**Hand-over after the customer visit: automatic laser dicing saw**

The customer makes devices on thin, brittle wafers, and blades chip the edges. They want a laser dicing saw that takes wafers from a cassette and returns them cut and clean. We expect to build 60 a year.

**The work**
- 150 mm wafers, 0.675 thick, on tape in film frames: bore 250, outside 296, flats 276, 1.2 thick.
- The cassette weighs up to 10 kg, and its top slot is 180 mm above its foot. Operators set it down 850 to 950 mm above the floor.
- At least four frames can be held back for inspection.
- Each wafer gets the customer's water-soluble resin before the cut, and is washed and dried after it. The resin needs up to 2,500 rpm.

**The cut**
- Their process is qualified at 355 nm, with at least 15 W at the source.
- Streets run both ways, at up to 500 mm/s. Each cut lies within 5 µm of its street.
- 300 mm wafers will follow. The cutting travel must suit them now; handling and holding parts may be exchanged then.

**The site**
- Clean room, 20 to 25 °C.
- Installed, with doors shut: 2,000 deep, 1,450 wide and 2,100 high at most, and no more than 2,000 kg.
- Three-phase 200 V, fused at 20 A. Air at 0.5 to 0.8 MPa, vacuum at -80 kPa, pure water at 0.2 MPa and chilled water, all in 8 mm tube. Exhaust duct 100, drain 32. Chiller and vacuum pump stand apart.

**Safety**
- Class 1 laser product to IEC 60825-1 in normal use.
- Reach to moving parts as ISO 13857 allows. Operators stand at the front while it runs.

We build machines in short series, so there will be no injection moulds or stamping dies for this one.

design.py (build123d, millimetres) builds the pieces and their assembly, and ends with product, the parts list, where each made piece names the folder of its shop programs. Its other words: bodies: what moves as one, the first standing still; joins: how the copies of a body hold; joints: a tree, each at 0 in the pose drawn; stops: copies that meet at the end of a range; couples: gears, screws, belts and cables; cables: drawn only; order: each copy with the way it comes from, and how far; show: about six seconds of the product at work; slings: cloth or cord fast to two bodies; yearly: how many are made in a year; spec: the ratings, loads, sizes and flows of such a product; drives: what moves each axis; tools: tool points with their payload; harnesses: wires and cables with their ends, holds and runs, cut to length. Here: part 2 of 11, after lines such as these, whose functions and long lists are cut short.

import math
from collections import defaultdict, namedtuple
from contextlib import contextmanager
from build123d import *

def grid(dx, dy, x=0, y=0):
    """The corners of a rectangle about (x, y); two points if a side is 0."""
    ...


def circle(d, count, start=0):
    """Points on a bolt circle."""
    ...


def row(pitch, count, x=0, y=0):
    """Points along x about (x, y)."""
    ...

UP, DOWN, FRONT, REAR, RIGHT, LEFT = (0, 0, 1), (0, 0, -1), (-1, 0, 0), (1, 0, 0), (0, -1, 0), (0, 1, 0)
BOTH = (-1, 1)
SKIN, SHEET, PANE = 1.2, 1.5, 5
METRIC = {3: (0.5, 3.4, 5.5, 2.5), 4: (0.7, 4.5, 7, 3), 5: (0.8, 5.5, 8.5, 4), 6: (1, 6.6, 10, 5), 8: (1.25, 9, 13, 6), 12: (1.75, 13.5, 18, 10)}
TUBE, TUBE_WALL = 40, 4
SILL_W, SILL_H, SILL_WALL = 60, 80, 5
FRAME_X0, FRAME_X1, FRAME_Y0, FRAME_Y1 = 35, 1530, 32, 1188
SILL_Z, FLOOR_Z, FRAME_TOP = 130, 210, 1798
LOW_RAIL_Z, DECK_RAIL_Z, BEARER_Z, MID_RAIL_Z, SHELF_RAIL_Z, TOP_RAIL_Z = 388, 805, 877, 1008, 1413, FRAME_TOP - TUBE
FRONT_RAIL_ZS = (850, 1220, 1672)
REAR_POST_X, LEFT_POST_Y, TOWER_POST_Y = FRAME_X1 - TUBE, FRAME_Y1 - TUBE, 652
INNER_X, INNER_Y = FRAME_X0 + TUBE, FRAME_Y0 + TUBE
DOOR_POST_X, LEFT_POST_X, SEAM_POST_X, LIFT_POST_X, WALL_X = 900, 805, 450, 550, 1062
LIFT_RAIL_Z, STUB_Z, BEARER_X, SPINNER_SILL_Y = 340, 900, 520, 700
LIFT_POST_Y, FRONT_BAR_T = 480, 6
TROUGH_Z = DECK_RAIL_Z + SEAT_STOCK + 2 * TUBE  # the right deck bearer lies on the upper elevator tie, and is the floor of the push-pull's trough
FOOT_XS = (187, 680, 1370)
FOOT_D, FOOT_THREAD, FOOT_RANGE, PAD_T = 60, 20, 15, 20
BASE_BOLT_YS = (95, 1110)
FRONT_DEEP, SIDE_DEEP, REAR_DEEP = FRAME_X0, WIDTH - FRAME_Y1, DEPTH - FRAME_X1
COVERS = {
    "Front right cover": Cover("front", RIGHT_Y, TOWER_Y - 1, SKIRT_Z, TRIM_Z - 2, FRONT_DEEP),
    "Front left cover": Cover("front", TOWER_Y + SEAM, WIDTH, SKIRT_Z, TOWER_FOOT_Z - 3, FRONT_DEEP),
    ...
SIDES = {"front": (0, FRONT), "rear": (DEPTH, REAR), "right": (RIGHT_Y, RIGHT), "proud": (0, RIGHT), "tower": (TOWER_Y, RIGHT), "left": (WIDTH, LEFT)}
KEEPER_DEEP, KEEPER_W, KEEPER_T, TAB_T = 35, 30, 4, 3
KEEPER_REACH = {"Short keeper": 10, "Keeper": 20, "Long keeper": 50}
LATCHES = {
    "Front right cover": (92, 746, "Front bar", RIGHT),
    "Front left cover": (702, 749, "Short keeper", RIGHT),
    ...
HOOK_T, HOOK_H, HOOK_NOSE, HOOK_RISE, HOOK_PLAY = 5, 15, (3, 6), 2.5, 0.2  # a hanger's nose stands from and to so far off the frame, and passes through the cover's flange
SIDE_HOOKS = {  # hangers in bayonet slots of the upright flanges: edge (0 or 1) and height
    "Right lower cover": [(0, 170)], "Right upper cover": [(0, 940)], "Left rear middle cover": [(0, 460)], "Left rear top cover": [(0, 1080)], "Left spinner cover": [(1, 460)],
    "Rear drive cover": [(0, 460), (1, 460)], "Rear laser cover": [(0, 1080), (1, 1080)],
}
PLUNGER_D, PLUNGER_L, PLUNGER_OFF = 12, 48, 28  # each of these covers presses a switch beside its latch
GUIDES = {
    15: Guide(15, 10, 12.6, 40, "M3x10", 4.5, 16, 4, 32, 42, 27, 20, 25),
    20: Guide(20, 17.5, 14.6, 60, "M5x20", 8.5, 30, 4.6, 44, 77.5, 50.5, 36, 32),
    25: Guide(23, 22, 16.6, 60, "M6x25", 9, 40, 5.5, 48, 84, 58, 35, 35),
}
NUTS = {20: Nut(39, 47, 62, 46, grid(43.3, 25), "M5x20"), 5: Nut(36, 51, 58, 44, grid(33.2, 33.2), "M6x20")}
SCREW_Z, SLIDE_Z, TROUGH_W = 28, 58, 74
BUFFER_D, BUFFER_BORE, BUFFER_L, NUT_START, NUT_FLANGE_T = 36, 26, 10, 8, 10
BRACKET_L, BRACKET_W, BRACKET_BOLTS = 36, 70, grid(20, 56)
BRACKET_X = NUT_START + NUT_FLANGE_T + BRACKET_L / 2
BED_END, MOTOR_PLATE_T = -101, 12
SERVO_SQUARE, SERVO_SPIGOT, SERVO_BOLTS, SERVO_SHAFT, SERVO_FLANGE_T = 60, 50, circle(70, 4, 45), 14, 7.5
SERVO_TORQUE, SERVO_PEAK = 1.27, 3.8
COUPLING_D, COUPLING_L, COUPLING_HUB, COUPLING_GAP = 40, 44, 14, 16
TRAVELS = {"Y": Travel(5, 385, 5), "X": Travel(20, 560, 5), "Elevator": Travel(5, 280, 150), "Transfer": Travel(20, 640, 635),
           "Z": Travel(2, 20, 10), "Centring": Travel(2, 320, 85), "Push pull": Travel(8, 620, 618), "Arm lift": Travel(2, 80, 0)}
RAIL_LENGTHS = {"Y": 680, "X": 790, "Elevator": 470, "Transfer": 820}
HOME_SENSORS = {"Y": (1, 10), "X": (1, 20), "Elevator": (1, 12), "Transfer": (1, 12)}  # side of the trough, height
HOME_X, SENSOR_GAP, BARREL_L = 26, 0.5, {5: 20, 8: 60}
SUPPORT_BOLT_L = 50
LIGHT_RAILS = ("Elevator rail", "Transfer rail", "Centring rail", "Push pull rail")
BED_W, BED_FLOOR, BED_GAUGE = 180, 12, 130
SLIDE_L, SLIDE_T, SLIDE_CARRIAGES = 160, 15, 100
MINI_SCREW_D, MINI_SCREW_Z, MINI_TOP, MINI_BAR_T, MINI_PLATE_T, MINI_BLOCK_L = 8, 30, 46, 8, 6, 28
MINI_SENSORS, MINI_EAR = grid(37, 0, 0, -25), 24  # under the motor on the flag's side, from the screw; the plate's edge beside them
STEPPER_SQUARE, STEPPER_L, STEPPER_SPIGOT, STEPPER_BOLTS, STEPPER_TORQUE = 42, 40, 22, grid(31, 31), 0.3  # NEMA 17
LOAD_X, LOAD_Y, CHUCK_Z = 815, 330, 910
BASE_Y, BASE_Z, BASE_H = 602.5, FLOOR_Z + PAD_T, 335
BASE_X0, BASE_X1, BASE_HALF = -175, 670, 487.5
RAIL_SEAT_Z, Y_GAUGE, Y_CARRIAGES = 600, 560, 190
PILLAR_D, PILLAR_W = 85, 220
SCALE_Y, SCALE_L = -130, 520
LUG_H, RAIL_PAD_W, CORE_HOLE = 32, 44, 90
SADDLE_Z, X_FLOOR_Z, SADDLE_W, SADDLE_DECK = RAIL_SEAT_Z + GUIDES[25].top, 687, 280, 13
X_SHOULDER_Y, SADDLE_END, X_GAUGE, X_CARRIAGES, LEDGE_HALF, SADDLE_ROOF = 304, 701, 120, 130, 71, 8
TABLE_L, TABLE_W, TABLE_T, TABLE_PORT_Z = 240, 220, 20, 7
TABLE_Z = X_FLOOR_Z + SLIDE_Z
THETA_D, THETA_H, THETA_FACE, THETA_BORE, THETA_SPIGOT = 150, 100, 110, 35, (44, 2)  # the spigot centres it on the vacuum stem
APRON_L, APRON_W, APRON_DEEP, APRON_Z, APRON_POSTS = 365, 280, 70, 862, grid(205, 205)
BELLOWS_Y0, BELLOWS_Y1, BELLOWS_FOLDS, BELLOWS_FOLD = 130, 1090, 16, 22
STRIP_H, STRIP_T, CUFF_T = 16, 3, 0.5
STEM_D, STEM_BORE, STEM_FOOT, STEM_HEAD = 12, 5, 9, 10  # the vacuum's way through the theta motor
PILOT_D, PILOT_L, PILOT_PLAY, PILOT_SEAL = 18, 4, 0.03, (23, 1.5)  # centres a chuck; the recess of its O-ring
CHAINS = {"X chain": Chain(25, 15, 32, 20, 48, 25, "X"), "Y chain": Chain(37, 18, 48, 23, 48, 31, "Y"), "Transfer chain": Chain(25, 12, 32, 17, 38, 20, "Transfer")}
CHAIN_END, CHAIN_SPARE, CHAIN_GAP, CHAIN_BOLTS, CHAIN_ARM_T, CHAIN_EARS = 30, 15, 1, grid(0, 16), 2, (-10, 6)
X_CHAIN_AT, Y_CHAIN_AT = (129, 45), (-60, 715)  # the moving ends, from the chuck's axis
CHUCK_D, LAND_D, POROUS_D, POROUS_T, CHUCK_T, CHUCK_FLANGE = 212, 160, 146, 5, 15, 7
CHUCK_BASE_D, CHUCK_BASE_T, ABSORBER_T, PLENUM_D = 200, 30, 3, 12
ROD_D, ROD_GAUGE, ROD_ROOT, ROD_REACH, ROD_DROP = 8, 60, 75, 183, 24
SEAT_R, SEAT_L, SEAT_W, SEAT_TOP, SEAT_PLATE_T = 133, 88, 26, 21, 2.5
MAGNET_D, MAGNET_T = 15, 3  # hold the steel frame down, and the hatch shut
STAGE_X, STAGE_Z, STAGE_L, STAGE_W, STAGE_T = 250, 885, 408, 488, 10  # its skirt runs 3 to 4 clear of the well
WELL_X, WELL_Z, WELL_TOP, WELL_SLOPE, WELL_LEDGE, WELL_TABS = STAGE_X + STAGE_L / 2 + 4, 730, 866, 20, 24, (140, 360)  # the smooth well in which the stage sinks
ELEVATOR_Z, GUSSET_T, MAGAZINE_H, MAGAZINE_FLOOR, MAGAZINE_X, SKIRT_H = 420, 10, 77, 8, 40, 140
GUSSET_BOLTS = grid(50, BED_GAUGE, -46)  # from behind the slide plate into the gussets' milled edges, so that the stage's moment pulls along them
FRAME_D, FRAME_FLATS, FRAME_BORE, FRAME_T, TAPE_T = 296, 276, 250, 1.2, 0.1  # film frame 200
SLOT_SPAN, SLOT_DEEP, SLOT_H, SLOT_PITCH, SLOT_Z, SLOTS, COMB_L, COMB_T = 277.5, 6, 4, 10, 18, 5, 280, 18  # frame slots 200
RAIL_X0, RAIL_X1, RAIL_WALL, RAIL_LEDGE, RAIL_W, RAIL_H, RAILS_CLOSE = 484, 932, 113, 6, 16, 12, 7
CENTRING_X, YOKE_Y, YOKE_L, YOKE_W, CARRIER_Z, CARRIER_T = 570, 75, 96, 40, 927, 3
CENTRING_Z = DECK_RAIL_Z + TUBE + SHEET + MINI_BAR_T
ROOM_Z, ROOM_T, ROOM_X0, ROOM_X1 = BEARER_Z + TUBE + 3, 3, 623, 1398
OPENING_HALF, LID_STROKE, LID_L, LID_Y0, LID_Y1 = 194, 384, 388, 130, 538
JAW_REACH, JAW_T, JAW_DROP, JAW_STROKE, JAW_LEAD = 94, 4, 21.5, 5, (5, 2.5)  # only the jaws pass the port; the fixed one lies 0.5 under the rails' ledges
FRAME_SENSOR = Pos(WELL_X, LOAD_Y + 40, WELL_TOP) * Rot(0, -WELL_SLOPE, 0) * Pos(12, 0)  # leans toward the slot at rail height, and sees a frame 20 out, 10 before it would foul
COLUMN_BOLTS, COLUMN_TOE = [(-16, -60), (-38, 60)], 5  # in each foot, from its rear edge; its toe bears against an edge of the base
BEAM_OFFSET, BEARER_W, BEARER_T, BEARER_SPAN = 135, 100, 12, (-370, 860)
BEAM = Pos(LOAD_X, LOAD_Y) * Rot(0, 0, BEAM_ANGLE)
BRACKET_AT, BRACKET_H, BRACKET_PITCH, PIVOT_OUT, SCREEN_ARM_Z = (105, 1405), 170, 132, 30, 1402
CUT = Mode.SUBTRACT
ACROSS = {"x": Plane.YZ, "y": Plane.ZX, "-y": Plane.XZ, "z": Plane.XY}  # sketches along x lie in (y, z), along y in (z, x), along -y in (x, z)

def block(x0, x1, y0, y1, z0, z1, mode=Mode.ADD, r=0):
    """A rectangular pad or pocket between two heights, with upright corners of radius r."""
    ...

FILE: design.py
def cored(x0, x1, y0, y1, z0, z1, r):
    """A room in a casting, filleted all round."""
    with BuildPart(mode=Mode.PRIVATE) as core:
        block(x0, x1, y0, y1, z0, z1)
        fillet(core.edges(), r)
    add(core.part, mode=CUT)


def slot(length, width, z0, z1, at, turn=0):
    """Slots with round ends."""
    with BuildSketch(Plane.XY.offset(z0)) as outline:
        with Locations(*at):
            SlotOverall(length, width, rotation=turn)
    extrude(outline.sketch, amount=z1 - z0, mode=CUT)


def prism(points, start, end, axis="z", mode=Mode.ADD, r=0):
    """An outline drawn along an axis; r rounds all its corners, a third figure on a point that one."""
    with BuildSketch(ACROSS[axis].offset(start)) as outline:
        with BuildLine():
            Polyline(*[p[:2] for p in points], close=True)
        make_face()
        if r:
            fillet(outline.vertices(), r)
        for p in points:
            if p[2:]:
                fillet(outline.vertices().sort_by_distance(p[:2])[0], p[2])
    extrude(outline.sketch, amount=end - start, dir=ACROSS[axis].z_dir, mode=mode)


def turned(profile, axis="z", mode=Mode.ADD):
    """A closed profile of (radius, length) turned about z or x."""
    with BuildSketch(Plane.XZ) as outline:
        with BuildLine():
            Polyline(*[p if axis == "z" else p[::-1] for p in profile], close=True)
        make_face()
    revolve(outline.sketch, axis=Axis.Z if axis == "z" else Axis.X, mode=mode)


def stepped(start, *steps, bore=0, axis="z", mode=Mode.ADD, lead=(0, 0)):
    """A shaft, bush or bore from steps of (diameter, end); lead: the chamfers at its two ends."""
    profile, flare = [(bore / 2, start)], 1 if mode == CUT else -1
    for d, end in steps:
        profile += [(d / 2, profile[-1][1]), (d / 2, end)]
    (first, _), (last, end) = profile[1], profile[-1]
    if lead[0]:
        profile[1:2] = [(first + flare * lead[0], start), (first, start + lead[0])]
    if lead[1]:
        profile[-1:] = [(last, end - lead[1]), (last + flare * lead[1], end)]
    turned(profile + [(bore / 2, end)], axis, mode)


def bent_tube(points, d, bore, radius):
    """A tube along straights with bends of one radius."""
    with BuildLine() as path:
        FilletPolyline(*points, radius=radius)
    with BuildSketch(Plane(points[0], z_dir=Vector(points[1]) - Vector(points[0]))) as section:
        Circle(d / 2)
        Circle(bore / 2, mode=CUT)
    sweep(section.sketch, path.wire())


def folded(line, t, start, end, axis="z"):
    """A strip with bends of inside radius t; the metal lies to the left of the line."""
    points = [Vector(p) for p in line]
    ways = [(b - a).normalized() for a, b in zip(points, points[1:])]
    lefts = [Vector(-w.Y, w.X) * t for w in ways]
    other = [p + (a + b) / (1 + a.dot(b) / t ** 2) for p, a, b in zip(points, [Vector()] + lefts, lefts + [Vector()])]
    with BuildSketch(ACROSS[axis].offset(start)) as section:
        with BuildLine():
            Polyline(*points, *other[::-1], close=True)
        make_face()
        for p, q, a, b in zip(points[1:], other[1:], ways, ways[1:]):
            inner, outer = (q, p) if a.cross(b).Z > 0 else (p, q)
            fillet(section.vertices().sort_by_distance(inner)[0], t)
            fillet(section.vertices().sort_by_distance(outer)[0], 2 * t)
    extrude(section.sketch, amount=end - start, dir=ACROSS[axis].z_dir)


def tray(w, h, depth, t=SKIN, sides="NSEW"):
    """A sheet on z = 0 with flanges folded up on the sides named, inside radius t, corners relieved."""
    x0, x1 = (-w / 2 + 2 * t * ("W" in sides), w / 2 - 2 * t * ("E" in sides))
    y0, y1 = (-h / 2 + 2 * t * ("S" in sides), h / 2 - 2 * t * ("N" in sides))
    folded([(-h / 2, depth)] * ("S" in sides) + [(-h / 2, 0), (h / 2, 0)] + [(h / 2, depth)] * ("N" in sides), t, x0, x1, "x")
    folded([(depth, w / 2)] * ("E" in sides) + [(0, w / 2), (0, -w / 2)] + [(depth, -w / 2)] * ("W" in sides), t, y0, y1, "y")


def flange(a, b, leg, t, angle=90, on=Location()):
    """Folds a leg up (or down) from the edge a to b of a sheet that lies to its left; leg: its outline, along the edge and beyond the bend. Gives the leg's place."""
    edge = Vector(b[:2]) - Vector(a[:2])
    root, hinge = on * Location(Plane(a[:2], x_dir=edge, z_dir=UP)), Pos(0, 0, 2 * t if angle > 0 else -t)
    section = Face(Wire.make_polygon([(0, 0, 0), (edge.length, 0, 0), (edge.length, 0, t), (0, 0, t)]))
    place = root * hinge * Rot(-angle, 0, 0) * hinge.inverse()
    with BuildPart(mode=Mode.PRIVATE) as flat:
        prism([(x, -y, *r) for x, y, *r in [(0, 0), (edge.length, 0), *leg]], 0, t)
    add([root * Solid.revolve(section, abs(angle), Axis(hinge.position, FRONT if angle > 0 else REAR)), place * flat.part])
    return place


def facing(origin, z, x=None):
    """A place whose z looks the given way; on a wall its y points up."""
    return Location(Plane(origin, x_dir=x or (Vector(UP).cross(Vector(z)) if not z[2] else REAR), z_dir=z))


def way_of(place, way=UP):
    """A direction of a place, in the machine's frame."""
    return [round(v, 6) for v in (place * Pos(*way)).position - place.position]


def move(way, distance):
    return [round(v * distance, 3) for v in way]


def point_of(place, x=0, y=0, z=0):
    return [round(v, 3) + 0.0 for v in (place * Pos(x, y, z)).position]


PLACES, BODIES, FASTENINGS = defaultdict(list), {"frame": []}, defaultdict(list)
ORDER, JOINS, JOINTS, COUPLES, STOPS, DRIVES = [], [], [], [], [], []


def fit(name, *places, way=UP, travel=40, path=None, body="frame", along=False, **words):
    """Sets copies of a piece as the next step of assembly, or along with the step before, or along the hose named; gives their names."""
    names = [f"{name}-{len(PLACES[name]) + k + 1}" for k in range(len(places))]
    PLACES[name] += places
    BODIES.setdefault(body, []).extend(names)
    if along is True:
        ORDER[-1]["put"] += names
    elif along:
        ORDER.append({"put": list(names), "along": along})
    else:
        ORDER.append({"put": list(names), **(words or ({"path": path} if path else {"from": way, "travel": travel}))})
    return names if len(names) > 1 else names[0]


def screws(size, seat, points, through, into, body="frame", head="Cap", sunk=0, grip=0, reach=None):
    """Drives screws whose heads bear on the seat's plane.

    sunk: depth of the counterbore; grip: where a bought part's thread begins; reach: the way out of the machine, for screws that go in one by one.
    """
    d, length = map(int, size[1:].split("x"))
    places = [seat * Pos(*p) for p in points]
    for name in [through] if isinstance(through, str) else through:
        FASTENINGS[name] += [(place, d, length, head, sunk, None) for place in places]
    for name in [into] if isinstance(into, str) else into:
        FASTENINGS[name] += [(place, d, length, head, 0, grip) for place in places]
    for some in [places] if reach is None else [[place] for place in places]:
        fit(f"{head} screw {size}", *some, path=[move(way_of(seat), length + sunk + 2), *(reach or [])], body=body)


@contextmanager
def aside(name, way=UP, travel=40, path=None):
    """What is fitted inside is built on the bench, and then goes in as one."""
    first = len(ORDER)
    yield
    steps, way_in = ORDER[first:], {"path": path} if path else {"from": way, "travel": travel}
    ORDER[first:] = [{"group": name, "steps": steps}, {"put": ["@" + name], **way_in}] if steps[1:] else [{"put": steps[0]["put"], **way_in}]


def join(how, first, *others):
    JOINS.extend([other, first, how] for other in others)


def joint(name, kind, on, moves, place, axis=UP, span=None, **words):
    JOINTS.append({"name": name, "type": kind, "on": on, "moves": moves, "at": point_of(place), "axis": way_of(place, axis), **({"range": list(span)} if span else {}), **words})


def drive(name, by, rated, peak, speed, brake=False):
    DRIVES.append({"joint": name, "by": by, "rated": rated, "peak": peak, "speed": speed, "brake": brake})


THREADS = defaultdict(list)


def list_thread(name, at, d, pitch, start, end):
    entry = {"male": False, "d": d, "pitch": pitch, "from": point_of(at, z=-start), "to": point_of(at, z=-end)}
    if entry not in THREADS[name]:
        THREADS[name].append(entry)


def tap(name, at, d, depth, drilled=0, pitch=None):
    """A tapped hole under a place, for a fitting, sensor, eye or set screw; drilled: the depth of its core hole."""
    pitch = pitch or METRIC[d][0]
    with Locations(at):
        for size, deep in [(d, depth)] + [(d - pitch, drilled)] * bool(drilled):
            Cylinder(size / 2, deep, align=(Align.CENTER, Align.CENTER, Align.MAX), mode=CUT)
    list_thread(name, at, d, pitch, 0, depth)


def screw_holes(name, piece):
    """Drills, counterbores and taps a piece for the screws that pass through it or go into it."""
    box, holes = piece.part.bounding_box(), {}
    for home in PLACES[name]:
        for place, d, length, head, sunk, grip in FASTENINGS[name]:
            at = home.inverse() * place
            ends = point_of(at), point_of(at, z=-length)
            if str(ends) in holes or any(max(a, b) < lo or min(a, b) > hi for a, b, lo, hi in zip(*ends, box.min, box.max)):
                continue
            pitch, clear, cap, _ = METRIC[d]
            if grip is None:
                mouth = [(1.12 * d, 0), (clear / 2, clear / 2 - 1.12 * d)] if head == "Countersunk" else [(cap / 2 + 0.5, sunk), (cap / 2 + 0.5, 0)] * bool(sunk) + [(clear / 2, 0)]
                wall = mouth + [(clear / 2, -length)]
            else:
                tapped, drilled = length + 2 * pitch, length + 4 * pitch
                blind = piece.part.is_inside(point_of(at, z=-drilled - 0.3 * d - 1))
                wall = [(d / 2, 0)] + ([(d / 2, -tapped), ((d - pitch) / 2, -tapped), ((d - pitch) / 2, -drilled)] if blind else [(d / 2, -drilled - 0.3 * d - 1)])
                list_thread(name, at, d, pitch, grip, tapped)
            section = Face(Wire.make_polygon([(r, 0, z) for r, z in [(0, wall[0][1]), *wall, (0, wall[-1][1])]]))
            holes[str(ends)] = at * Solid.revolve(section, 360, Axis.Z)
    add(list(holes.values()), mode=CUT)


def placed(name, piece):
    """A piece's copies in their places."""
    return [place * piece for place in PLACES[name]]


# ---- Layout: frame -------------------------------------------------------------------------------------------------

def on_side(side, u, z, deep=0):
    """A place on a side of the cabinet, looking inward with y up; u is the machine's x or y along that side."""
    level, out = SIDES[side]
    return facing((level, u, z) if out[0] else (u, level, z), tuple(-v for v in out)) * Pos(0, 0, deep)


def outside(side, u, z, proud=0):
    """The same, looking outward."""
    return on_side(side, u, z, -proud) * Rot(0, 180, 0)


def cover_place(name):
    c = COVERS[name]
    return on_side(c.side, (c.u0 + c.u1) / 2, (c.z0 + c.z1) / 2)


def on_cover(name, u, z):
    """A point of a side, in the cover's own sketch."""
    return tuple(point_of(cover_place(name).inverse() * on_side(COVERS[name].side, u, z))[:2])


# Members: axis, from, to, and each copy's lower corner on the other two axes. All copies are drilled in one jig.
MEMBERS = {
    "Long sill": ("x", FRAME_X0, FRAME_X1, [(FRAME_Y0, SILL_Z), (FRAME_Y1 - SILL_W, SILL_Z)]),
    "Cross sill": ("y", FRAME_Y0 + SILL_W, FRAME_Y1 - SILL_W, [(x, SILL_Z) for x in (FRAME_X0, FOOT_XS[1] - SILL_W / 2, FOOT_XS[2] - SILL_W / 2, FRAME_X1 - SILL_W)]),
    "Spinner sill": ("x", FRAME_X0 + SILL_W, FOOT_XS[1] - SILL_W / 2, [(SPINNER_SILL_Y, SILL_Z)]),
    "Short post": ("z", FLOOR_Z, DECK_RAIL_Z, [(FRAME_X0, FRAME_Y0), (SEAM_POST_X, FRAME_Y0), (LIFT_POST_X, FRAME_Y0), (LIFT_POST_X, LIFT_POST_Y)]),
    "Tower post": ("z", FLOOR_Z, TOP_RAIL_Z, [(FRAME_X0, y) for y in (TOWER_POST_Y, LEFT_POST_Y)]),
    "Door post": ("z", FLOOR_Z, TOP_RAIL_Z, [(DOOR_POST_X, FRAME_Y0), (LEFT_POST_X, LEFT_POST_Y)]),
    "Rear post": ("z", FLOOR_Z, TOP_RAIL_Z, [(REAR_POST_X, FRAME_Y0), (REAR_POST_X, LEFT_POST_Y)]),
    "Lower elevator tie": ("y", INNER_Y, LIFT_POST_Y, [(LIFT_POST_X, LIFT_RAIL_Z)]),
    "Right deck tie": ("x", FRAME_X0 + FRONT_BAR_T, DOOR_POST_X, [(FRAME_Y0, DECK_RAIL_Z)]),
    "Left deck tie": ("x", FRAME_X0 + FRONT_BAR_T, LIFT_POST_X + TUBE, [(TOWER_POST_Y - TUBE, DECK_RAIL_Z)]),
    "Upper elevator tie": ("y", INNER_Y, TOWER_POST_Y - TUBE, [(LIFT_POST_X, DECK_RAIL_Z)]),
    "Left front tie": ("x", INNER_X, LEFT_POST_X, [(LEFT_POST_Y, z) for z in (LOW_RAIL_Z, MID_RAIL_Z, SHELF_RAIL_Z)]),
    "Left rear tie": ("x", LEFT_POST_X + TUBE, REAR_POST_X, [(LEFT_POST_Y, z) for z in (LOW_RAIL_Z, MID_RAIL_Z, SHELF_RAIL_Z)]),
    "Front tie": ("y", TOWER_POST_Y + TUBE, LEFT_POST_Y, [(FRAME_X0, z) for z in FRONT_RAIL_ZS]),
    "Tower stub": ("x", INNER_X, INNER_X + 160, [(TOWER_POST_Y, STUB_Z)]),
    "Deck bearer": ("x", BEARER_X, FRAME_X1, [(INNER_Y, TROUGH_Z - TUBE), (LEFT_POST_Y - TUBE, BEARER_Z)]),
    "Rear tie": ("y", INNER_Y, LEFT_POST_Y, [(x, SHELF_RAIL_Z) for x in (REAR_POST_X, WALL_X)]),
    "Tower tie": ("x", INNER_X, WALL_X, [(TOWER_POST_Y, SHELF_RAIL_Z)]),
    "Left top tie": ("x", FRAME_X0, FRAME_X1, [(LEFT_POST_Y, TOP_RAIL_Z)]),
    "Cross top tie": ("y", FRAME_Y0, LEFT_POST_Y, [(DOOR_POST_X, TOP_RAIL_Z), (REAR_POST_X, TOP_RAIL_Z)]),
    "Right tie": ("x", DOOR_POST_X + TUBE, REAR_POST_X, [(FRAME_Y0, z) for z in (SHELF_RAIL_Z, TOP_RAIL_Z)]),
    "Front top tie": ("y", TOWER_POST_Y, LEFT_POST_Y, [(FRAME_X0, TOP_RAIL_Z)]),
    "Tower top tie": ("x", INNER_X, DOOR_POST_X, [(TOWER_POST_Y, TOP_RAIL_Z)]),
}
TUBE_BOXES = {}


def section_of(name):
    return (SILL_W, SILL_H, SILL_WALL) if name.endswith("sill") else (TUBE, TUBE, TUBE_WALL)


def weld_on(name, corner, opposite):
    """Welds a copy to each tube with which its box shares a face."""
    for tube, (low, high) in TUBE_BOXES.items():
        laps = sorted(min(max(a, b), hi) - max(min(a, b), lo) for a, b, lo, hi in zip(corner, opposite, low, high))
        if abs(laps[0]) < 0.01 and laps[1] > 2:
            join("weld", tube, name)


def hanger_places(name):
    """Two hooks under a cover's top flange, as far apart as the tubes behind it allow, and those in its upright flanges; y points through the flange."""
    c, low = COVERS[name], SIDE_HOOKS.get(name, [])

    def on_tube(u):
        point = point_of(on_side(c.side, u, c.z1 - 5, c.depth + 1))
        behind = point_of(on_side(c.side, u, c.z1 - 5, c.depth + SILL_W))  # a tube that reaches so far shows its open end
        return any([all(lo < v < hi for v, lo, hi in zip(p, *box)) for p in (point, behind)] == [True, False] for box in TUBE_BOXES.values())

    spots = range(c.u0 + 9, c.u1 - 8)
    ends = [next(u for u in run if on_tube(u - 9) and on_tube(u + 9)) for run in (spots, spots[::-1])]
    places = [on_side(c.side, u, c.z1 - SKIN, c.depth) for u in ends if len(low) < 2]
    for edge, z in low:
        u = (c.u0 + SKIN, c.u1 - SKIN)[edge]
        places.append(on_side(c.side, u, z, c.depth) * Rot(0, 0, -math.copysign(90, on_cover(name, u, z)[0])) * Pos(0, -1))
    return places


def latch_place(name):
    return outside(COVERS[name].side, *LATCHES[name][:2])


def plunger_place(name):
    """Where a switch meets its cover's skin, looking inward."""
    u, z, keeper, toward = LATCHES[name]
    shift = Vector(toward) * (-PLUNGER_OFF if keeper == "Keeper" else PLUNGER_OFF)
    return Pos(shift) * on_side(COVERS[name].side, u, z, SKIN)


def lay_frame():
    for name, (axis, start, end, corners) in MEMBERS.items():
        w, h, _ = section_of(name)
        for a, b in corners:
            low, high = {"x": ((start, a, b), (end, a + w, b + h)), "y": ((a, start, b), (a + w, end, b + h)), "z": ((a, b, start), (a + w, b + h, end))}[axis]
            tube = fit(name, Pos(*[(lo + hi) / 2 for lo, hi in zip(low, high)]), way=UP, travel=100)
            weld_on(tube, low, high)
            TUBE_BOXES[tube] = low, high
    low, high = (FRAME_X0, FRAME_Y0, DECK_RAIL_Z), (FRAME_X0 + FRONT_BAR_T, TOWER_POST_Y, DECK_RAIL_Z + TUBE)
    weld_on(fit("Front bar", Pos(*low), way=FRONT), low, high)
    TUBE_BOXES["Front bar-1"] = low, high
    join("weld", "Deck bearer-1", "Upper elevator tie-1", fit("Sill bar", Pos(BEARER_X, INNER_Y, BEARER_Z), way=RIGHT))
    for x in FOOT_XS:
        for sill, y in enumerate((FRAME_Y0 + SILL_W / 2, FRAME_Y1 - SILL_W / 2), 1):
            join("weld", f"Long sill-{sill}", fit("Foot pad", Pos(x, y, SILL_Z - PAD_T), way=DOWN))
    for sill, x in enumerate(FOOT_XS[1:], 2):
        for y, turn in zip(BASE_BOLT_YS, (0, 180)):
            join("weld", f"Cross sill-{sill}", fit("Base pad", Pos(x, y, FLOOR_Z) * Rot(0, 0, turn)))
    join("weld", fit("Beam bearer", BEAM * Pos(BEAM_OFFSET, 0, SHELF_RAIL_Z - BEARER_T), way=way_of(BEAM, LEFT), travel=1400), "Rear tie-2", "Tower tie-1", "Left front tie-3")
    join("weld", "Tower tie-1", fit("Bracket backing", outside("tower", *BRACKET_AT, -SIDE_DEEP), way=RIGHT))
    for name, (u, z, keeper, toward) in LATCHES.items():
        c = COVERS[name]
        out = SIDES[c.side][1]
        if keeper in KEEPER_REACH:
            at = facing(on_side(c.side, u, z, KEEPER_DEEP + KEEPER_T).position, out, toward)
            weld_on(fit(keeper, at, way=out), point_of(at, 0, -KEEPER_W / 2), point_of(at, KEEPER_REACH[keeper], KEEPER_W / 2, KEEPER_T))
        for at in hanger_places(name):
            weld_on(fit("Cover hanger", at, way=out), point_of(at, -HOOK_T / 2), point_of(at, HOOK_T / 2, -HOOK_H, -HOOK_NOSE[1]))
    fit("Levelling foot", *[Pos(pad.position.X, pad.position.Y) for pad in PLACES["Foot pad"]], way=DOWN)


# ---- Layout: guides and screw drives -------------------------------------------------------------------------------

TOWARD_MOTOR, FROM_MOTOR = facing((0, 0, 0), FRONT), facing((0, 0, 0), REAR)


def thread_length(axis):
    t = TRAVELS[axis]
    return NUT_START + t.stroke + NUTS[t.lead].length + BUFFER_L + 5


def mini_length(axis):
    return TRAVELS[axis].stroke + GUIDES[15].length


def rail_holes(size, length, light):
    """Lightly loaded rails are ordered with holes at twice the pitch."""
    pitch = GUIDES[size].pitch * (1 + light)
    return row(pitch, int((length - 14) // pitch) + 1)


def lay_rail(name, size, length, at, bed, on, carriages):
    """Screws a rail down and runs its carriages on; carriages are (place along the rail, body)."""
    g = GUIDES[size]
    fit(name, at, way=way_of(at), body=on)
    screws(g.screw, at * Pos(0, 0, g.high - g.sink), rail_holes(size, length, name in LIGHT_RAILS), name, bed, on, sunk=g.sink)
    return [fit(f"Carriage {size}", at * Pos(x, 0), way=way_of(at, REAR), travel=length / 2 - x + g.length / 2 + 2, body=body) for x, body in carriages]


def home_place(axis):
    """The face of the sensor that sees the nut bracket at the motor's end, looking out of the trough."""
    side, height = HOME_SENSORS[axis]
    return facing((HOME_X, side * (BRACKET_W / 2 + SENSOR_GAP), height), (0, side, 0))


def lay_ball_screw(axis, at, bed, on, moves, speed, brake=False, sockets=0, **words):
    """Screw, nut, bracket, supports, buffers, coupling and servo of one axis, with its joints; sockets: how far the servo is turned."""
    t, rotor, up, back, forth = TRAVELS[axis], f"{axis} screw".lower(), way_of(at), way_of(at, FRONT), way_of(at, REAR)
    line, end, nut_x = at * Pos(0, 0, SCREW_Z), thread_length(axis), NUT_START + t.drawn
    near = fit("Fixed support", line, way=up, body=on)
    rings = fit("Fixed support rings", line, body=rotor, along=True)
    with aside(rotor, forth, 70):
        screw = fit(f"{axis} ball screw", line, body=rotor)
        nut = fit(f"Ball nut {t.lead}", line * Pos(nut_x, 0), body=moves, along=True)
        fit(f"Nut bracket {t.lead}", line * Pos(BRACKET_X + t.drawn, 0), way=forth, travel=end - t.drawn, body=moves)
        screws(NUTS[t.lead].screw, line * Pos(nut_x, 0) * TOWARD_MOTOR, NUTS[t.lead].bolts, f"Ball nut {t.lead}", f"Nut bracket {t.lead}", moves)
    join("press", screw, rings)  # a close fit, drawn against the shoulder by the lock nut
    fit("Lock nut", line * Pos(-45, 0), way=back, body=rotor)
    far = fit("Free support", line * Pos(end + 5, 0), way=forth, body=on)
    join("press", screw, fit("Free support bearing", line * Pos(end, 0), body=rotor, along=True))
    screws(f"M6x{SUPPORT_BOLT_L}", at * Pos(0, 0, 38), grid(15, 54, -15.5), "Fixed support", bed, on)
    screws(f"M6x{SUPPORT_BOLT_L}", at * Pos(0, 0, 38), grid(0, 54, end + 5), "Free support", bed, on)
    flange = line * Pos(BED_END - MOTOR_PLATE_T, 0) * FROM_MOTOR
    coupling = fit("Coupling", flange * Pos(0, 0, COUPLING_GAP), way=back, body=rotor)
    fit("Motor plate", flange, way=back, body=on)
    screws("M6x25", at * Pos(BED_END - MOTOR_PLATE_T, 0) * TOWARD_MOTOR, grid(88, 0, 0, 2), "Motor plate", bed, on)
    kind = "Brake servo" if brake else "Servo"
    motor = [fit(f"{kind} case", flange * Rot(0, 0, sockets), way=back, body=on), fit(f"{kind} shaft", flange, body=rotor, along=True)]
    screws("M5x16", flange * Pos(0, 0, -SERVO_FLANGE_T) * Rot(180, 0, 0), SERVO_BOLTS, f"{kind} case", "Motor plate", on)
    join("clamp", coupling, screw, motor[1])
    home = fit("Axis sensor", at * home_place(axis), way=way_of(at * home_place(axis)), travel=BARREL_L[8], body=on)
    join("glue", f"{bed}-1", home)  # sunk where no nut fits: thread-locking adhesive keeps its gap
    name, span = f"{axis} axis".lower(), (-t.drawn, t.stroke - t.drawn)
    joint(name, "slide", on, moves, line * Pos(nut_x, 0), REAR, span, **words)
    joint(rotor, "hinge", on, rotor, line, REAR)
    COUPLES.append({"follows": rotor, "drive": name, "ratio": -360 / t.lead, "between": [screw, nut], "unit": True})
    STOPS.extend({"joint": name, "at": value, "between": [nut, ring]} for value, ring in zip(span, (near, far)))
    thrust = 2 * math.pi * 0.9 * 1000 / t.lead
    drive(name, motor, int(SERVO_TORQUE * thrust), int(SERVO_PEAK * thrust), speed, brake)


def lay_bed_axis(axis, at, moves, speed, gussets=(), **words):
    """Two rails, a ball screw and a slide plate, with its gussets, on an aluminium bed; gives the place of the plate."""
    t, bed = TRAVELS[axis], f"{axis} bed"
    lay_ball_screw(axis, at, bed, "frame", moves, speed, **words)
    for side in BOTH:
        rail = at * Pos(BRACKET_X + t.stroke / 2, side * BED_GAUGE / 2, SLIDE_Z - GUIDES[20].top)
        lay_rail(f"{axis} rail", 20, RAIL_LENGTHS[axis], rail, bed, "frame", [(t.drawn - t.stroke / 2 + k * SLIDE_CARRIAGES / 2, moves) for k in BOTH])
    plate = at * Pos(BRACKET_X + t.drawn, 0, SLIDE_Z)
    with aside(f"{axis} slide".lower(), way_of(at)):
        fit("Slide plate", plate, body=moves)
        if gussets:
            fit("Stage gusset", *gussets, way=way_of(at), body=moves)
            screws("M6x25", plate * Pos(0, 0, 7) * Rot(180, 0, 0), GUSSET_BOLTS, "Slide plate", "Stage gusset", moves, sunk=7)
    bolt_slide("Slide plate", plate, SLIDE_T, grid(SLIDE_CARRIAGES, BED_GAUGE), t.lead, moves, light=True)
    return plate


def bolt_slide(name, at, thick, carriages, lead, body, light=False):
    """Sunk screws from a plate into its size 20 carriages and its nut bracket; a lightly loaded carriage or bracket takes two, across its corners."""
    g, grip = GUIDES[20], 7
    screws("M5x12", at * Pos(0, 0, grip), [(x, y) for c in carriages for x, y in grid(g.along, g.across, *c) if not light or (x > c[0]) == (abs(y) > abs(c[1]))], name, "Carriage 20", body, sunk=thick - grip, grip=grip)
    screws("M6x20", at * Pos(0, 0, grip + 2), BRACKET_BOLTS[::3 if light and lead == 20 else 1], name, f"Nut bracket {lead}", body, sunk=thick - grip - 2)


def lay_block(at, body):
    """The block on a miniature carriage."""
    g, grip = GUIDES[15], 7
    name = fit("Slide block", at, way=way_of(at), body=body)
    screws("M3x10", at * Pos(0, 0, g.top + grip), grid(g.along, g.across)[::3], "Slide block", "Carriage 15", body, sunk=MINI_TOP - g.top - grip, grip=grip)
    return name


def sensor_seat():
    """From a slide sensor's face to its lock nut."""
    return MINI_PLATE_T - SENSOR_GAP

def lay_mini_slide(axis, at, on, moves, speed, twin=None, sockets=90, **words):
    """A miniature rail and a stepper with its lead screw on a bar; twin: a second body on a left-hand thread. Gives the tops of the blocks."""
    t, length, bar, rotor = TRAVELS[axis], mini_length(axis), f"{axis} bar", f"{axis} screw".lower()
    first = GUIDES[15].length / 2 + t.drawn
    riders = [(at * Pos(first, 0), moves)] + ([(at * Pos(length - first, 0) * Rot(0, 0, 180), twin)] if twin else [])
    carriages = lay_rail(f"{axis} rail", 15, length, at * Pos(length / 2, 0), bar, on, [(k * (first - length / 2), body) for k, (_, body) in zip((1, -1), riders)])
    flange, far = at * Pos(-MINI_PLATE_T, 0, MINI_SCREW_Z) * FROM_MOTOR, at * Pos(length, 0, MINI_SCREW_Z) * FROM_MOTOR
    feet = grid(22, 0, 0, -MINI_SCREW_Z - MINI_BAR_T / 2)
    turn = Rot(0, 0, 180 if twin else 0)
    case, nut = ("Twin stepper case", "Twin nut") if twin else ("Screw stepper case", "Lead nut")
    with aside(f"{axis} motor".lower(), way_of(at), 60):
        plates = [fit("Stepper plate", flange, body=on)]
        motor = [fit(case, flange * Rot(0, 0, sockets), way=way_of(at, FRONT), travel=length + 20, body=on), fit(f"{axis} lead screw", flange, body=rotor, along=True)]
        nuts = [fit(nut, rider * turn * Pos(MINI_BLOCK_L / 2, 0, MINI_SCREW_Z) * FROM_MOTOR, body=body, along=True) for rider, body in riders]
        screws("M3x6", flange * Pos(0, 0, 2.5), STEPPER_BOLTS[::3], "Stepper plate", case, on, sunk=MINI_PLATE_T - 2.5, grip=2.5, head="Button")
    screws("M3x12", flange * Rot(0, 180, 0), feet, "Stepper plate", bar, on)
    blocks = []
    for rider, body in riders:
        blocks.append(lay_block(rider * turn, body))
        screws("M3x10", rider * turn * Pos(MINI_BLOCK_L / 2 + 3.5, 0, MINI_SCREW_Z) * FROM_MOTOR, circle(16, 4, 45)[:2], nut, "Slide block", body)
    plates.append(fit("End plate", far, way=way_of(far), travel=10, body=on))
    screws("M3x12", far * Pos(0, 0, MINI_PLATE_T), feet, "End plate", bar, on)
    home = flange * Pos(*MINI_SENSORS[0 if twin else 1], MINI_PLATE_T) * Rot(0, 180, 0)  # each slide homes away from the work: rails open, gripper back, arm and head up
    fit("Slide sensor", home * Pos(0, 0, SENSOR_GAP), way=way_of(home), travel=40, body=on)
    name, span = f"{axis} axis".lower(), (-t.drawn, RAILS_CLOSE if twin else t.stroke - t.drawn)
    joint(name, "slide", on, moves, riders[0][0], REAR, span, **words)
    joint(rotor, "hinge", on, rotor, flange)
    COUPLES.append({"follows": rotor, "drive": name, "ratio": -360 / t.lead, "between": [motor[1], nuts[0]], "unit": True})
    STOPS.append({"joint": name, "at": span[0], "between": [carriages[0], plates[0]]})
    STOPS.append({"joint": name, "at": span[1], "between": [blocks[0], motor[1]] if twin else [carriages[0], plates[1]]})
    if twin:
        joint(twin, "slide", on, twin, riders[1][0], REAR, span)
        COUPLES.append({"follows": twin, "drive": rotor, "ratio": -t.lead / 360, "between": [nuts[1], motor[1]], "unit": True})
    thrust = int(2 * math.pi * 0.3 * 1000 * STEPPER_TORQUE / t.lead)
    drive(name, motor, thrust, thrust, speed)
    return [rider * Pos(0, 0, MINI_TOP) for rider, _ in riders]


# ---- Layout: base, stages and chuck --------------------------------------------------------------------------------

BASE = Pos(LOAD_X, BASE_Y, BASE_Z)
Y_AXIS = Pos(LOAD_X - BRACKET_X - TRAVELS["Y"].drawn, BASE_Y, SADDLE_Z - SLIDE_Z)
X_AXIS = Pos(LOAD_X, X_SHOULDER_Y, X_FLOOR_Z) * Rot(0, 0, 90)
CHUCK = Pos(LOAD_X, LOAD_Y, CHUCK_Z)
Y_MIDDLE = TRAVELS["Y"].stroke / 2 - TRAVELS["Y"].drawn
X_MIDDLE = TRAVELS["X"].stroke / 2 - TRAVELS["X"].drawn
# Pads of the base: from and to along x, and along y.
RAIL_PADS = [(Y_MIDDLE - RAIL_LENGTHS["Y"] / 2, Y_MIDDLE + RAIL_LENGTHS["Y"] / 2, (side * Y_GAUGE - RAIL_PAD_W) / 2, (side * Y_GAUGE + RAIL_PAD_W) / 2) for side in BOTH]
PILLAR_PADS = [(BASE_X1 - PILLAR_D, BASE_X1, *sorted((side * (BASE_HALF - PILLAR_W), side * BASE_HALF))) for side in BOTH]
PILLAR_EDGES = [(x0 - COLUMN_TOE - 12, x0 - COLUMN_TOE, y0 + 15, y1 - 15) for x0, _, y0, y1 in PILLAR_PADS]
SCREW_PAD = (BED_END - BRACKET_X - TRAVELS["Y"].drawn, 450, -55, 55)
SCALE_PAD = (Y_MIDDLE - SCALE_L / 2 - 20, Y_MIDDLE + SCALE_L / 2 + 20, SCALE_Y - 15, SCALE_Y + 15)
LUGS = [(x - LOAD_X - 25, x - LOAD_X + 25, *sorted((side * (BASE_HALF - 10), side * (BASE_HALF + 38)))) for x in FOOT_XS[1:] for side in BOTH]
TABLE_PORT = facing((TABLE_L / 2, 0, TABLE_PORT_Z), REAR, RIGHT)
# A chain's place lies under its moving end, with x toward the bend.
X_CHAIN = Pos(LOAD_X + X_CHAIN_AT[0], LOAD_Y + X_CHAIN_AT[1], X_FLOOR_Z + SADDLE_DECK + SHEET) * Rot(0, 0, -90)
Y_CHAIN = Pos(LOAD_X + Y_CHAIN_AT[0], LOAD_Y + Y_CHAIN_AT[1], BASE_Z + BASE_H) * Rot(0, 0, 180)


def chain_runs(name):
    """Where a chain's fixed end and its bend lie, and its height."""
    c = CHAINS[name]
    t = TRAVELS[c.axis]
    out = min(t.drawn, t.stroke - t.drawn)
    return out - t.stroke / 2, out / 2 + CHAIN_SPARE, 2 * c.radius + c.high


def chain_roof(name):
    """The inner face of a chain's upper run."""
    c = CHAINS[name]
    return 2 * c.radius + (c.high + c.clear_h) / 2


def lay_chain(name, at, through, bed, body):
    c = CHAINS[name]
    fit(name, at, body=body)
    screws("M3x6" if bed == "Chain tray" else "M4x8", at * Pos(chain_runs(name)[0] - CHAIN_END / 2, 0, (c.high - c.clear_h) / 2), CHAIN_BOLTS, [name, *through], bed, body, "Button", reach=[move(UP, c.high)])


def lay_chain_arm(name, at, arm, body):
    """The arm on the slide, with the bracket of the chain's moving end under it."""
    with aside(f"{name} arm".lower(), travel=80):
        fit(f"{name} end", at, body=body)
        fit(f"{name} arm", arm, body=body)
        screws("M4x6", at * Pos(-CHAIN_END / 2, 0, chain_runs(name)[2] + CHAIN_GAP + CHAIN_ARM_T), CHAIN_BOLTS, f"{name} arm", f"{name} end", body, "Button", grip=CHAIN_ARM_T)


def lay_stages():
    fit("Base", BASE)
    lay_ball_screw("Y", Y_AXIS, "Base", "frame", "saddle", 200)
    for side in BOTH:
        lay_rail("Y rail", 25, RAIL_LENGTHS["Y"], Pos(LOAD_X + Y_MIDDLE, BASE_Y + side * Y_GAUGE / 2, RAIL_SEAT_Z), "Base", "frame", [(k * Y_CARRIAGES / 2 - Y_MIDDLE, "saddle") for k in BOTH])
    scale = BASE * Pos(Y_MIDDLE, SCALE_Y, BASE_H + 5)
    fit("Scale", scale)
    fit("Scale head", Pos(LOAD_X, BASE_Y + SCALE_Y, SADDLE_Z), body="saddle", along=True)
    screws("M5x20", scale * Pos(0, 0, 10), grid(SCALE_L + 14, 0), "Scale", "Base")
    lay_chain("Y chain", Y_CHAIN, [], "Base", "frame")

    fit("Saddle", X_AXIS, body="saddle")
    under, g = Pos(LOAD_X, BASE_Y, SADDLE_Z), GUIDES[25]
    screws("M6x50", under * Pos(0, 0, 43), [p for c in grid(Y_CARRIAGES, Y_GAUGE) for p in grid(g.along, g.across, *c)], "Saddle", "Carriage 25", "saddle", sunk=35, grip=43)
    screws("M6x50", under * Pos(0, 0, 40), BRACKET_BOLTS, "Saddle", "Nut bracket 5", "saddle", sunk=7)
    screws("M6x50", under * Pos(0, SCALE_Y, 40), grid(40, 0), "Saddle", "Scale head", "saddle", sunk=7, grip=40)
    arm = facing((Y_CHAIN.position.X + CHAIN_END, X_SHOULDER_Y + SADDLE_END, Y_CHAIN.position.Z + chain_runs("Y chain")[2] + CHAIN_GAP), LEFT)
    lay_chain_arm("Y chain", Y_CHAIN, arm, "saddle")
    screws("M4x12", arm * Pos(0, -33, CHAIN_ARM_T), grid(40, 0), "Y chain arm", "Saddle", "saddle")
    lay_ball_screw("X", X_AXIS, "Saddle", "saddle", "table", 600, sockets=90)
    table = Pos(LOAD_X, LOAD_Y, TABLE_Z) * Rot(0, 0, 90)
    for side in BOTH:
        lay_rail("X rail", 20, RAIL_LENGTHS["X"], table * Pos(X_MIDDLE, side * X_GAUGE / 2, -GUIDES[20].top), "Saddle", "saddle", [(k * X_CARRIAGES / 2 - X_MIDDLE, "table") for k in BOTH])
    fit("Table", table, body="table")
    nut_x = X_SHOULDER_Y + BRACKET_X + TRAVELS["X"].drawn - LOAD_Y
    bolt_slide("Table", table * Pos(nut_x, 0), TABLE_T, grid(X_CARRIAGES, X_GAUGE, -nut_x), 20, "table")
    theta = table * Pos(0, 0, TABLE_T)
    fit("Elbow 6", table * TABLE_PORT, way=LEFT, travel=10, body="table")
    join("press", "Table-1", fit("Vacuum stem", theta, body="table"))
    fit("Stem O-ring", theta * Pos(0, 0, THETA_H + STEM_HEAD / 2), body="table", in_place="opened")
    motor = [fit("Theta motor case", theta, travel=120, body="table"), fit("Theta motor rotor", theta, body="chuck", along=True)]
    screws("M6x20", theta * Pos(0, 0, 10), circle(THETA_D + 16, 4, 45), "Theta motor case", "Table", "table")
    joint("theta axis", "hinge", "table", "chuck", theta, span=(-190, 190))
    drive("theta axis", motor, 10, 30, 360)

    middle = Pos(LOAD_X, (BELLOWS_Y0 + BELLOWS_Y1) / 2, X_FLOOR_Z + SADDLE_DECK)
    for turn in (0, 180):
        fit("Bellows guide", middle * Rot(0, 0, turn), body="saddle")
        screws("M4x8", middle * Rot(0, 0, turn + 90) * Pos(0, 0, SHEET), grid(700, 0, 0, -120), "Bellows guide", "Saddle", "saddle", "Button")
    lay_chain("X chain", X_CHAIN, ["Bellows guide"], "Saddle", "saddle")
    arm = Pos(LOAD_X + TABLE_W / 2, X_CHAIN.position.Y + CHAIN_END / 2, TABLE_Z + TABLE_T)
    lay_chain_arm("X chain", X_CHAIN, arm, "table")
    screws("M4x12", arm * Pos(-12, 0, CHAIN_ARM_T), grid(0, 20, 0, 10), "X chain arm", "Table", "table")
    for y, out in ((BELLOWS_Y0, RIGHT), (BELLOWS_Y1, LEFT)):
        end = facing((LOAD_X, y, APRON_Z - APRON_DEEP / 2), out)
        fit("Bellows end", end, body="saddle")
        for side in BOTH:
            screws("M3x6", end * Pos(side * (APRON_L / 2 + 3 + SHEET), 0, 9) * Rot(0, side * 90, 0), grid(0, 40), "Bellows guide", "Bellows end", "saddle", "Button")
    apron = Pos(LOAD_X, LOAD_Y, APRON_Z)
    fit("Apron post", *[Pos(LOAD_X + x, LOAD_Y + y, TABLE_Z + TABLE_T) for x, y in APRON_POSTS], body="table")
    fit("Table apron", apron * Rot(180, 0, 0), body="table", travel=80)
    screws("M6x20", apron, APRON_POSTS, "Table apron", "Apron post", "table", grip=2)
    for k, (name, out) in enumerate((("Right bellows", RIGHT), ("Left bellows", LEFT)), 1):
        face = facing((LOAD_X, LOAD_Y + out[1] * APRON_W / 2, APRON_Z - 4), out)
        bellows = fit(name, face * Pos(0, -STRIP_H), body="saddle", travel=80)
        join("glue", bellows, f"Bellows end-{k}", fit("Bellows strip", face * Pos(0, -STRIP_H / 2, CUFF_T), body="table"))
        screws("M4x8", face * Pos(0, -STRIP_H / 2, CUFF_T + STRIP_T), row(52, 7), ["Bellows strip", name], "Table apron", "table")


def lay_chuck():
    base = CHUCK * Pos(0, 0, -CHUCK_T - CHUCK_BASE_T)
    hub = fit("Chuck base", base, body="chuck")
    screws("M6x20", base * Pos(0, 0, 10), circle(90, 4, 45), "Chuck base", "Theta motor rotor", "chuck", sunk=CHUCK_BASE_T - 10, grip=10)
    fit("Chuck O-ring", CHUCK * Pos(0, 0, -CHUCK_T - PILOT_SEAL[1] / 2), body="chuck")
    body = fit("Chuck body", CHUCK, body="chuck")
    screws("M4x8", CHUCK * Pos(0, 0, 2.5 - CHUCK_T), circle(180, 4, 45), "Chuck body", "Chuck base", "chuck", sunk=CHUCK_FLANGE - 2.5)
    join("glue", body, fit("Porous plate", CHUCK, body="chuck"))
    ring = CHUCK * Pos(0, 0, CHUCK_FLANGE - CHUCK_T)
    fit("Absorber ring", ring, body="chuck")
    screws("M3x8", ring * Pos(0, 0, ABSORBER_T), circle(CHUCK_D - 13, 8, 22.5), "Absorber ring", "Chuck body", "chuck", "Countersunk")
    for turn in range(0, 360, 90):
        arm = CHUCK * Rot(0, 0, turn) * Pos(0, 0, -ROD_DROP)
        out, seat = way_of(arm, REAR), arm * Pos(SEAT_R, 0)
        join("press", hub, *fit("Seat rod", *[arm * Pos(ROD_ROOT, side * ROD_GAUGE / 2) for side in BOTH], way=out, body="chuck"))
        holder = fit("Frame seat", seat, way=out, travel=70, body="chuck")
        join("glue", holder, fit("Magnet", seat * Pos(0, 0, SEAT_TOP - SEAT_PLATE_T - MAGNET_T), body="chuck"))
        fit("Seat plate", seat * Pos(0, 0, SEAT_TOP - SEAT_PLATE_T), body="chuck")
        screws("M3x8", seat * Pos(0, 0, SEAT_TOP), grid(15, SEAT_L - 12), "Seat plate", "Frame seat", "chuck", "Countersunk")
        fit("Thumb screw", seat * Pos(0, (ROD_GAUGE + ROD_D) / 2) * Rot(-90, 0, 0), way=way_of(arm, LEFT), travel=15, body="chuck")


def lay_base():
    with aside("stages", REAR, 1100):
        lay_stages()
        lay_chuck()
    screws("M12x50", Pos(0, 0, BASE_Z + 32), [(x, y) for x in FOOT_XS[1:] for y in BASE_BOLT_YS], "Base", "Base pad")


# ---- Layout: elevator, rails, deck and push-pull -------------------------------------------------------------------

ELEVATOR = facing((LIFT_POST_X - BED_FLOOR, LOAD_Y, ELEVATOR_Z), FRONT, UP)
STAGE = Pos(STAGE_X, LOAD_Y, STAGE_Z)
DECK = Pos(LOAD_X, LOAD_Y, ROOM_Z)
BLOCK_BOLTS = grid(0, 22)


def lay_work(at, body, **way):
    """A wafer on tape in its frame."""
    with aside(f"work on {body}", **way):
        tape = fit("Dicing tape", at, body=body)
        join("glue", tape, fit("Film frame", at * Pos(0, 0, TAPE_T), body=body), fit("Wafer", at * Pos(0, 0, TAPE_T), body=body))


def lay_elevator():
    floor = STAGE * Pos(0, 0, -STAGE_T - MAGAZINE_H)
    with aside("elevator drive", path=[move(FRONT, 80), move(UP, 1700)]):
        fit("Elevator bed", ELEVATOR)
        lay_bed_axis("Elevator", ELEVATOR, "elevator", 100, [floor * Pos(*p, -MAGAZINE_FLOOR) for p in grid(0, BED_GAUGE)], brake=True, after={"push pull axis": -JAW_REACH})
    screws("M5x20", ELEVATOR * Pos(0, 0, 2), [(z + TUBE / 2 - ELEVATOR_Z - 2, side * 82) for z in (LIFT_RAIL_Z, DECK_RAIL_Z) for side in BOTH], "Elevator bed", ["Lower elevator tie", "Upper elevator tie"], sunk=26, reach=[])
    with aside("well", travel=200):
        fit("Well liner", Pos(WELL_X, LOAD_Y, WELL_Z))
        fit("Frame sensor", FRAME_SENSOR * Pos(0, 0, ROOM_T) * Rot(180, 0, 0), way=way_of(FRAME_SENSOR, DOWN), travel=20)
    screws("M4x8", Pos(0, 0, DECK_RAIL_Z + TUBE + SHEET), [(sum(WELL_TABS) / 2, y) for y in (INNER_Y - 12, TOWER_POST_Y - TUBE + 12)], "Well liner", ["Right deck tie", "Left deck tie"], head="Button")
    comb_y = SLOT_SPAN / 2 - SLOT_DEEP + COMB_T / 2
    with aside("magazine", travel=200):
        fit("Magazine floor", floor, body="elevator")
        combs = fit("Magazine comb", *[floor * Pos(MAGAZINE_X, 0) * Rot(0, 0, turn) * Pos(0, comb_y) for turn in (0, 180)], body="elevator")
        screws("M5x16", floor * Pos(MAGAZINE_X, 0, -MAGAZINE_FLOOR) * Rot(180, 0, 0), grid(240, 2 * comb_y + 6), "Magazine floor", "Magazine comb", "elevator")
        lay_work(floor * Pos(MAGAZINE_X, 0, SLOT_Z + 2 * SLOT_PITCH - TAPE_T) * Rot(0, 0, -90), "elevator", way=FRONT, travel=300)
        back = floor * facing((MAGAZINE_X - COMB_L / 2, 0, MAGAZINE_H / 2), FRONT)
        fit("Magazine stop", back, way=FRONT, body="elevator")
        screws("M4x12", back * Pos(0, 0, 4), grid(2 * comb_y + 6, 0), "Magazine stop", "Magazine comb", "elevator")
    screws("M5x16", floor, grid(COMB_L + 24, BED_GAUGE, MAGAZINE_X), "Magazine floor", "Stage gusset", "elevator")
    for comb in combs:
        join("rests", comb, "Film frame-2")
    with aside("cassette stage", travel=200):
        stage = fit("Cassette stage", STAGE, body="elevator")
        join("glue", stage, fit("Stage window", STAGE, body="elevator"))
        fit("Stage skirt", STAGE, way=FRONT, travel=450, body="elevator")
        for side in BOTH:
            screws("M3x8", STAGE * Pos(0, side * (STAGE_W / 2 + 2), -STAGE_T / 2) * Rot(-side * 90, 0, 0), grid(340, 0), "Stage skirt", "Cassette stage", "elevator", "Countersunk")
        for at in (STAGE * Pos(118, -33) * Rot(0, 0, 90), STAGE * Pos(57, 236)):
            fit("Cassette guide", at, body="elevator")
            screws("M4x8", at * Pos(0, 0, 3), grid(60, 0), "Cassette guide", "Cassette stage", "elevator", sunk=5)
    screws("M6x20", STAGE * Pos(MAGAZINE_X, 0), grid(240, 2 * comb_y + 6), "Cassette stage", "Magazine comb", "elevator", "Countersunk")


def lay_centring_drive():
    length = mini_length("Centring")
    at = facing((CENTRING_X, LOAD_Y + length / 2, CENTRING_Z), UP, RIGHT)
    fit("Light trap", Pos(CENTRING_X, LOAD_Y, DECK_RAIL_Z + TUBE), travel=200)
    with aside("centring drive", travel=200):
        fit("Centring bar", at)
        for top, body in zip(lay_mini_slide("Centring", at, "frame", "left rail", 30, twin="right rail", sockets=-90), ("left rail", "right rail")):
            fit("Rail yoke", top, body=body)
            screws("M4x12", top * Pos(0, 0, 6), BLOCK_BOLTS, "Rail yoke", "Slide block", body)
    screws("M4x12", at * Pos(length / 2, 0, -4.2), grid(260, 23), ["Centring bar", "Light trap"], "Upper elevator tie", sunk=4.2)


def lay_centring_rails():
    strip = Pos(CENTRING_X, LOAD_Y, ROOM_Z)
    fit("Centring cover", strip)
    screws("M3x6", strip * Pos(0, 0, SHEET), grid(40, 2 * OPENING_HALF + 18)[::3], "Centring cover", "Deck", head="Button")
    for name, side in (("Right", -1), ("Left", 1)):
        body, at = f"{name} rail".lower(), Pos(CENTRING_X, LOAD_Y + side * YOKE_Y, CARRIER_Z)
        fit(f"{name} rail carrier", at, body=body)
        screws("M4x8", at * Pos(0, 0, CARRIER_T), grid(YOKE_L - 10, YOKE_W - 12), f"{name} rail carrier", "Rail yoke", body, "Button")
        rail = Pos((RAIL_X0 + RAIL_X1) / 2, LOAD_Y + side * RAIL_WALL, CARRIER_Z + CARRIER_T) * Rot(0, 0, 90 - side * 90)
        fit("Frame rail", rail, body=body)
        screws("M3x10", rail * Pos(0, RAIL_W / 2, 7), row(210, 3), "Frame rail", f"{name} rail carrier", body, sunk=RAIL_H - 7)
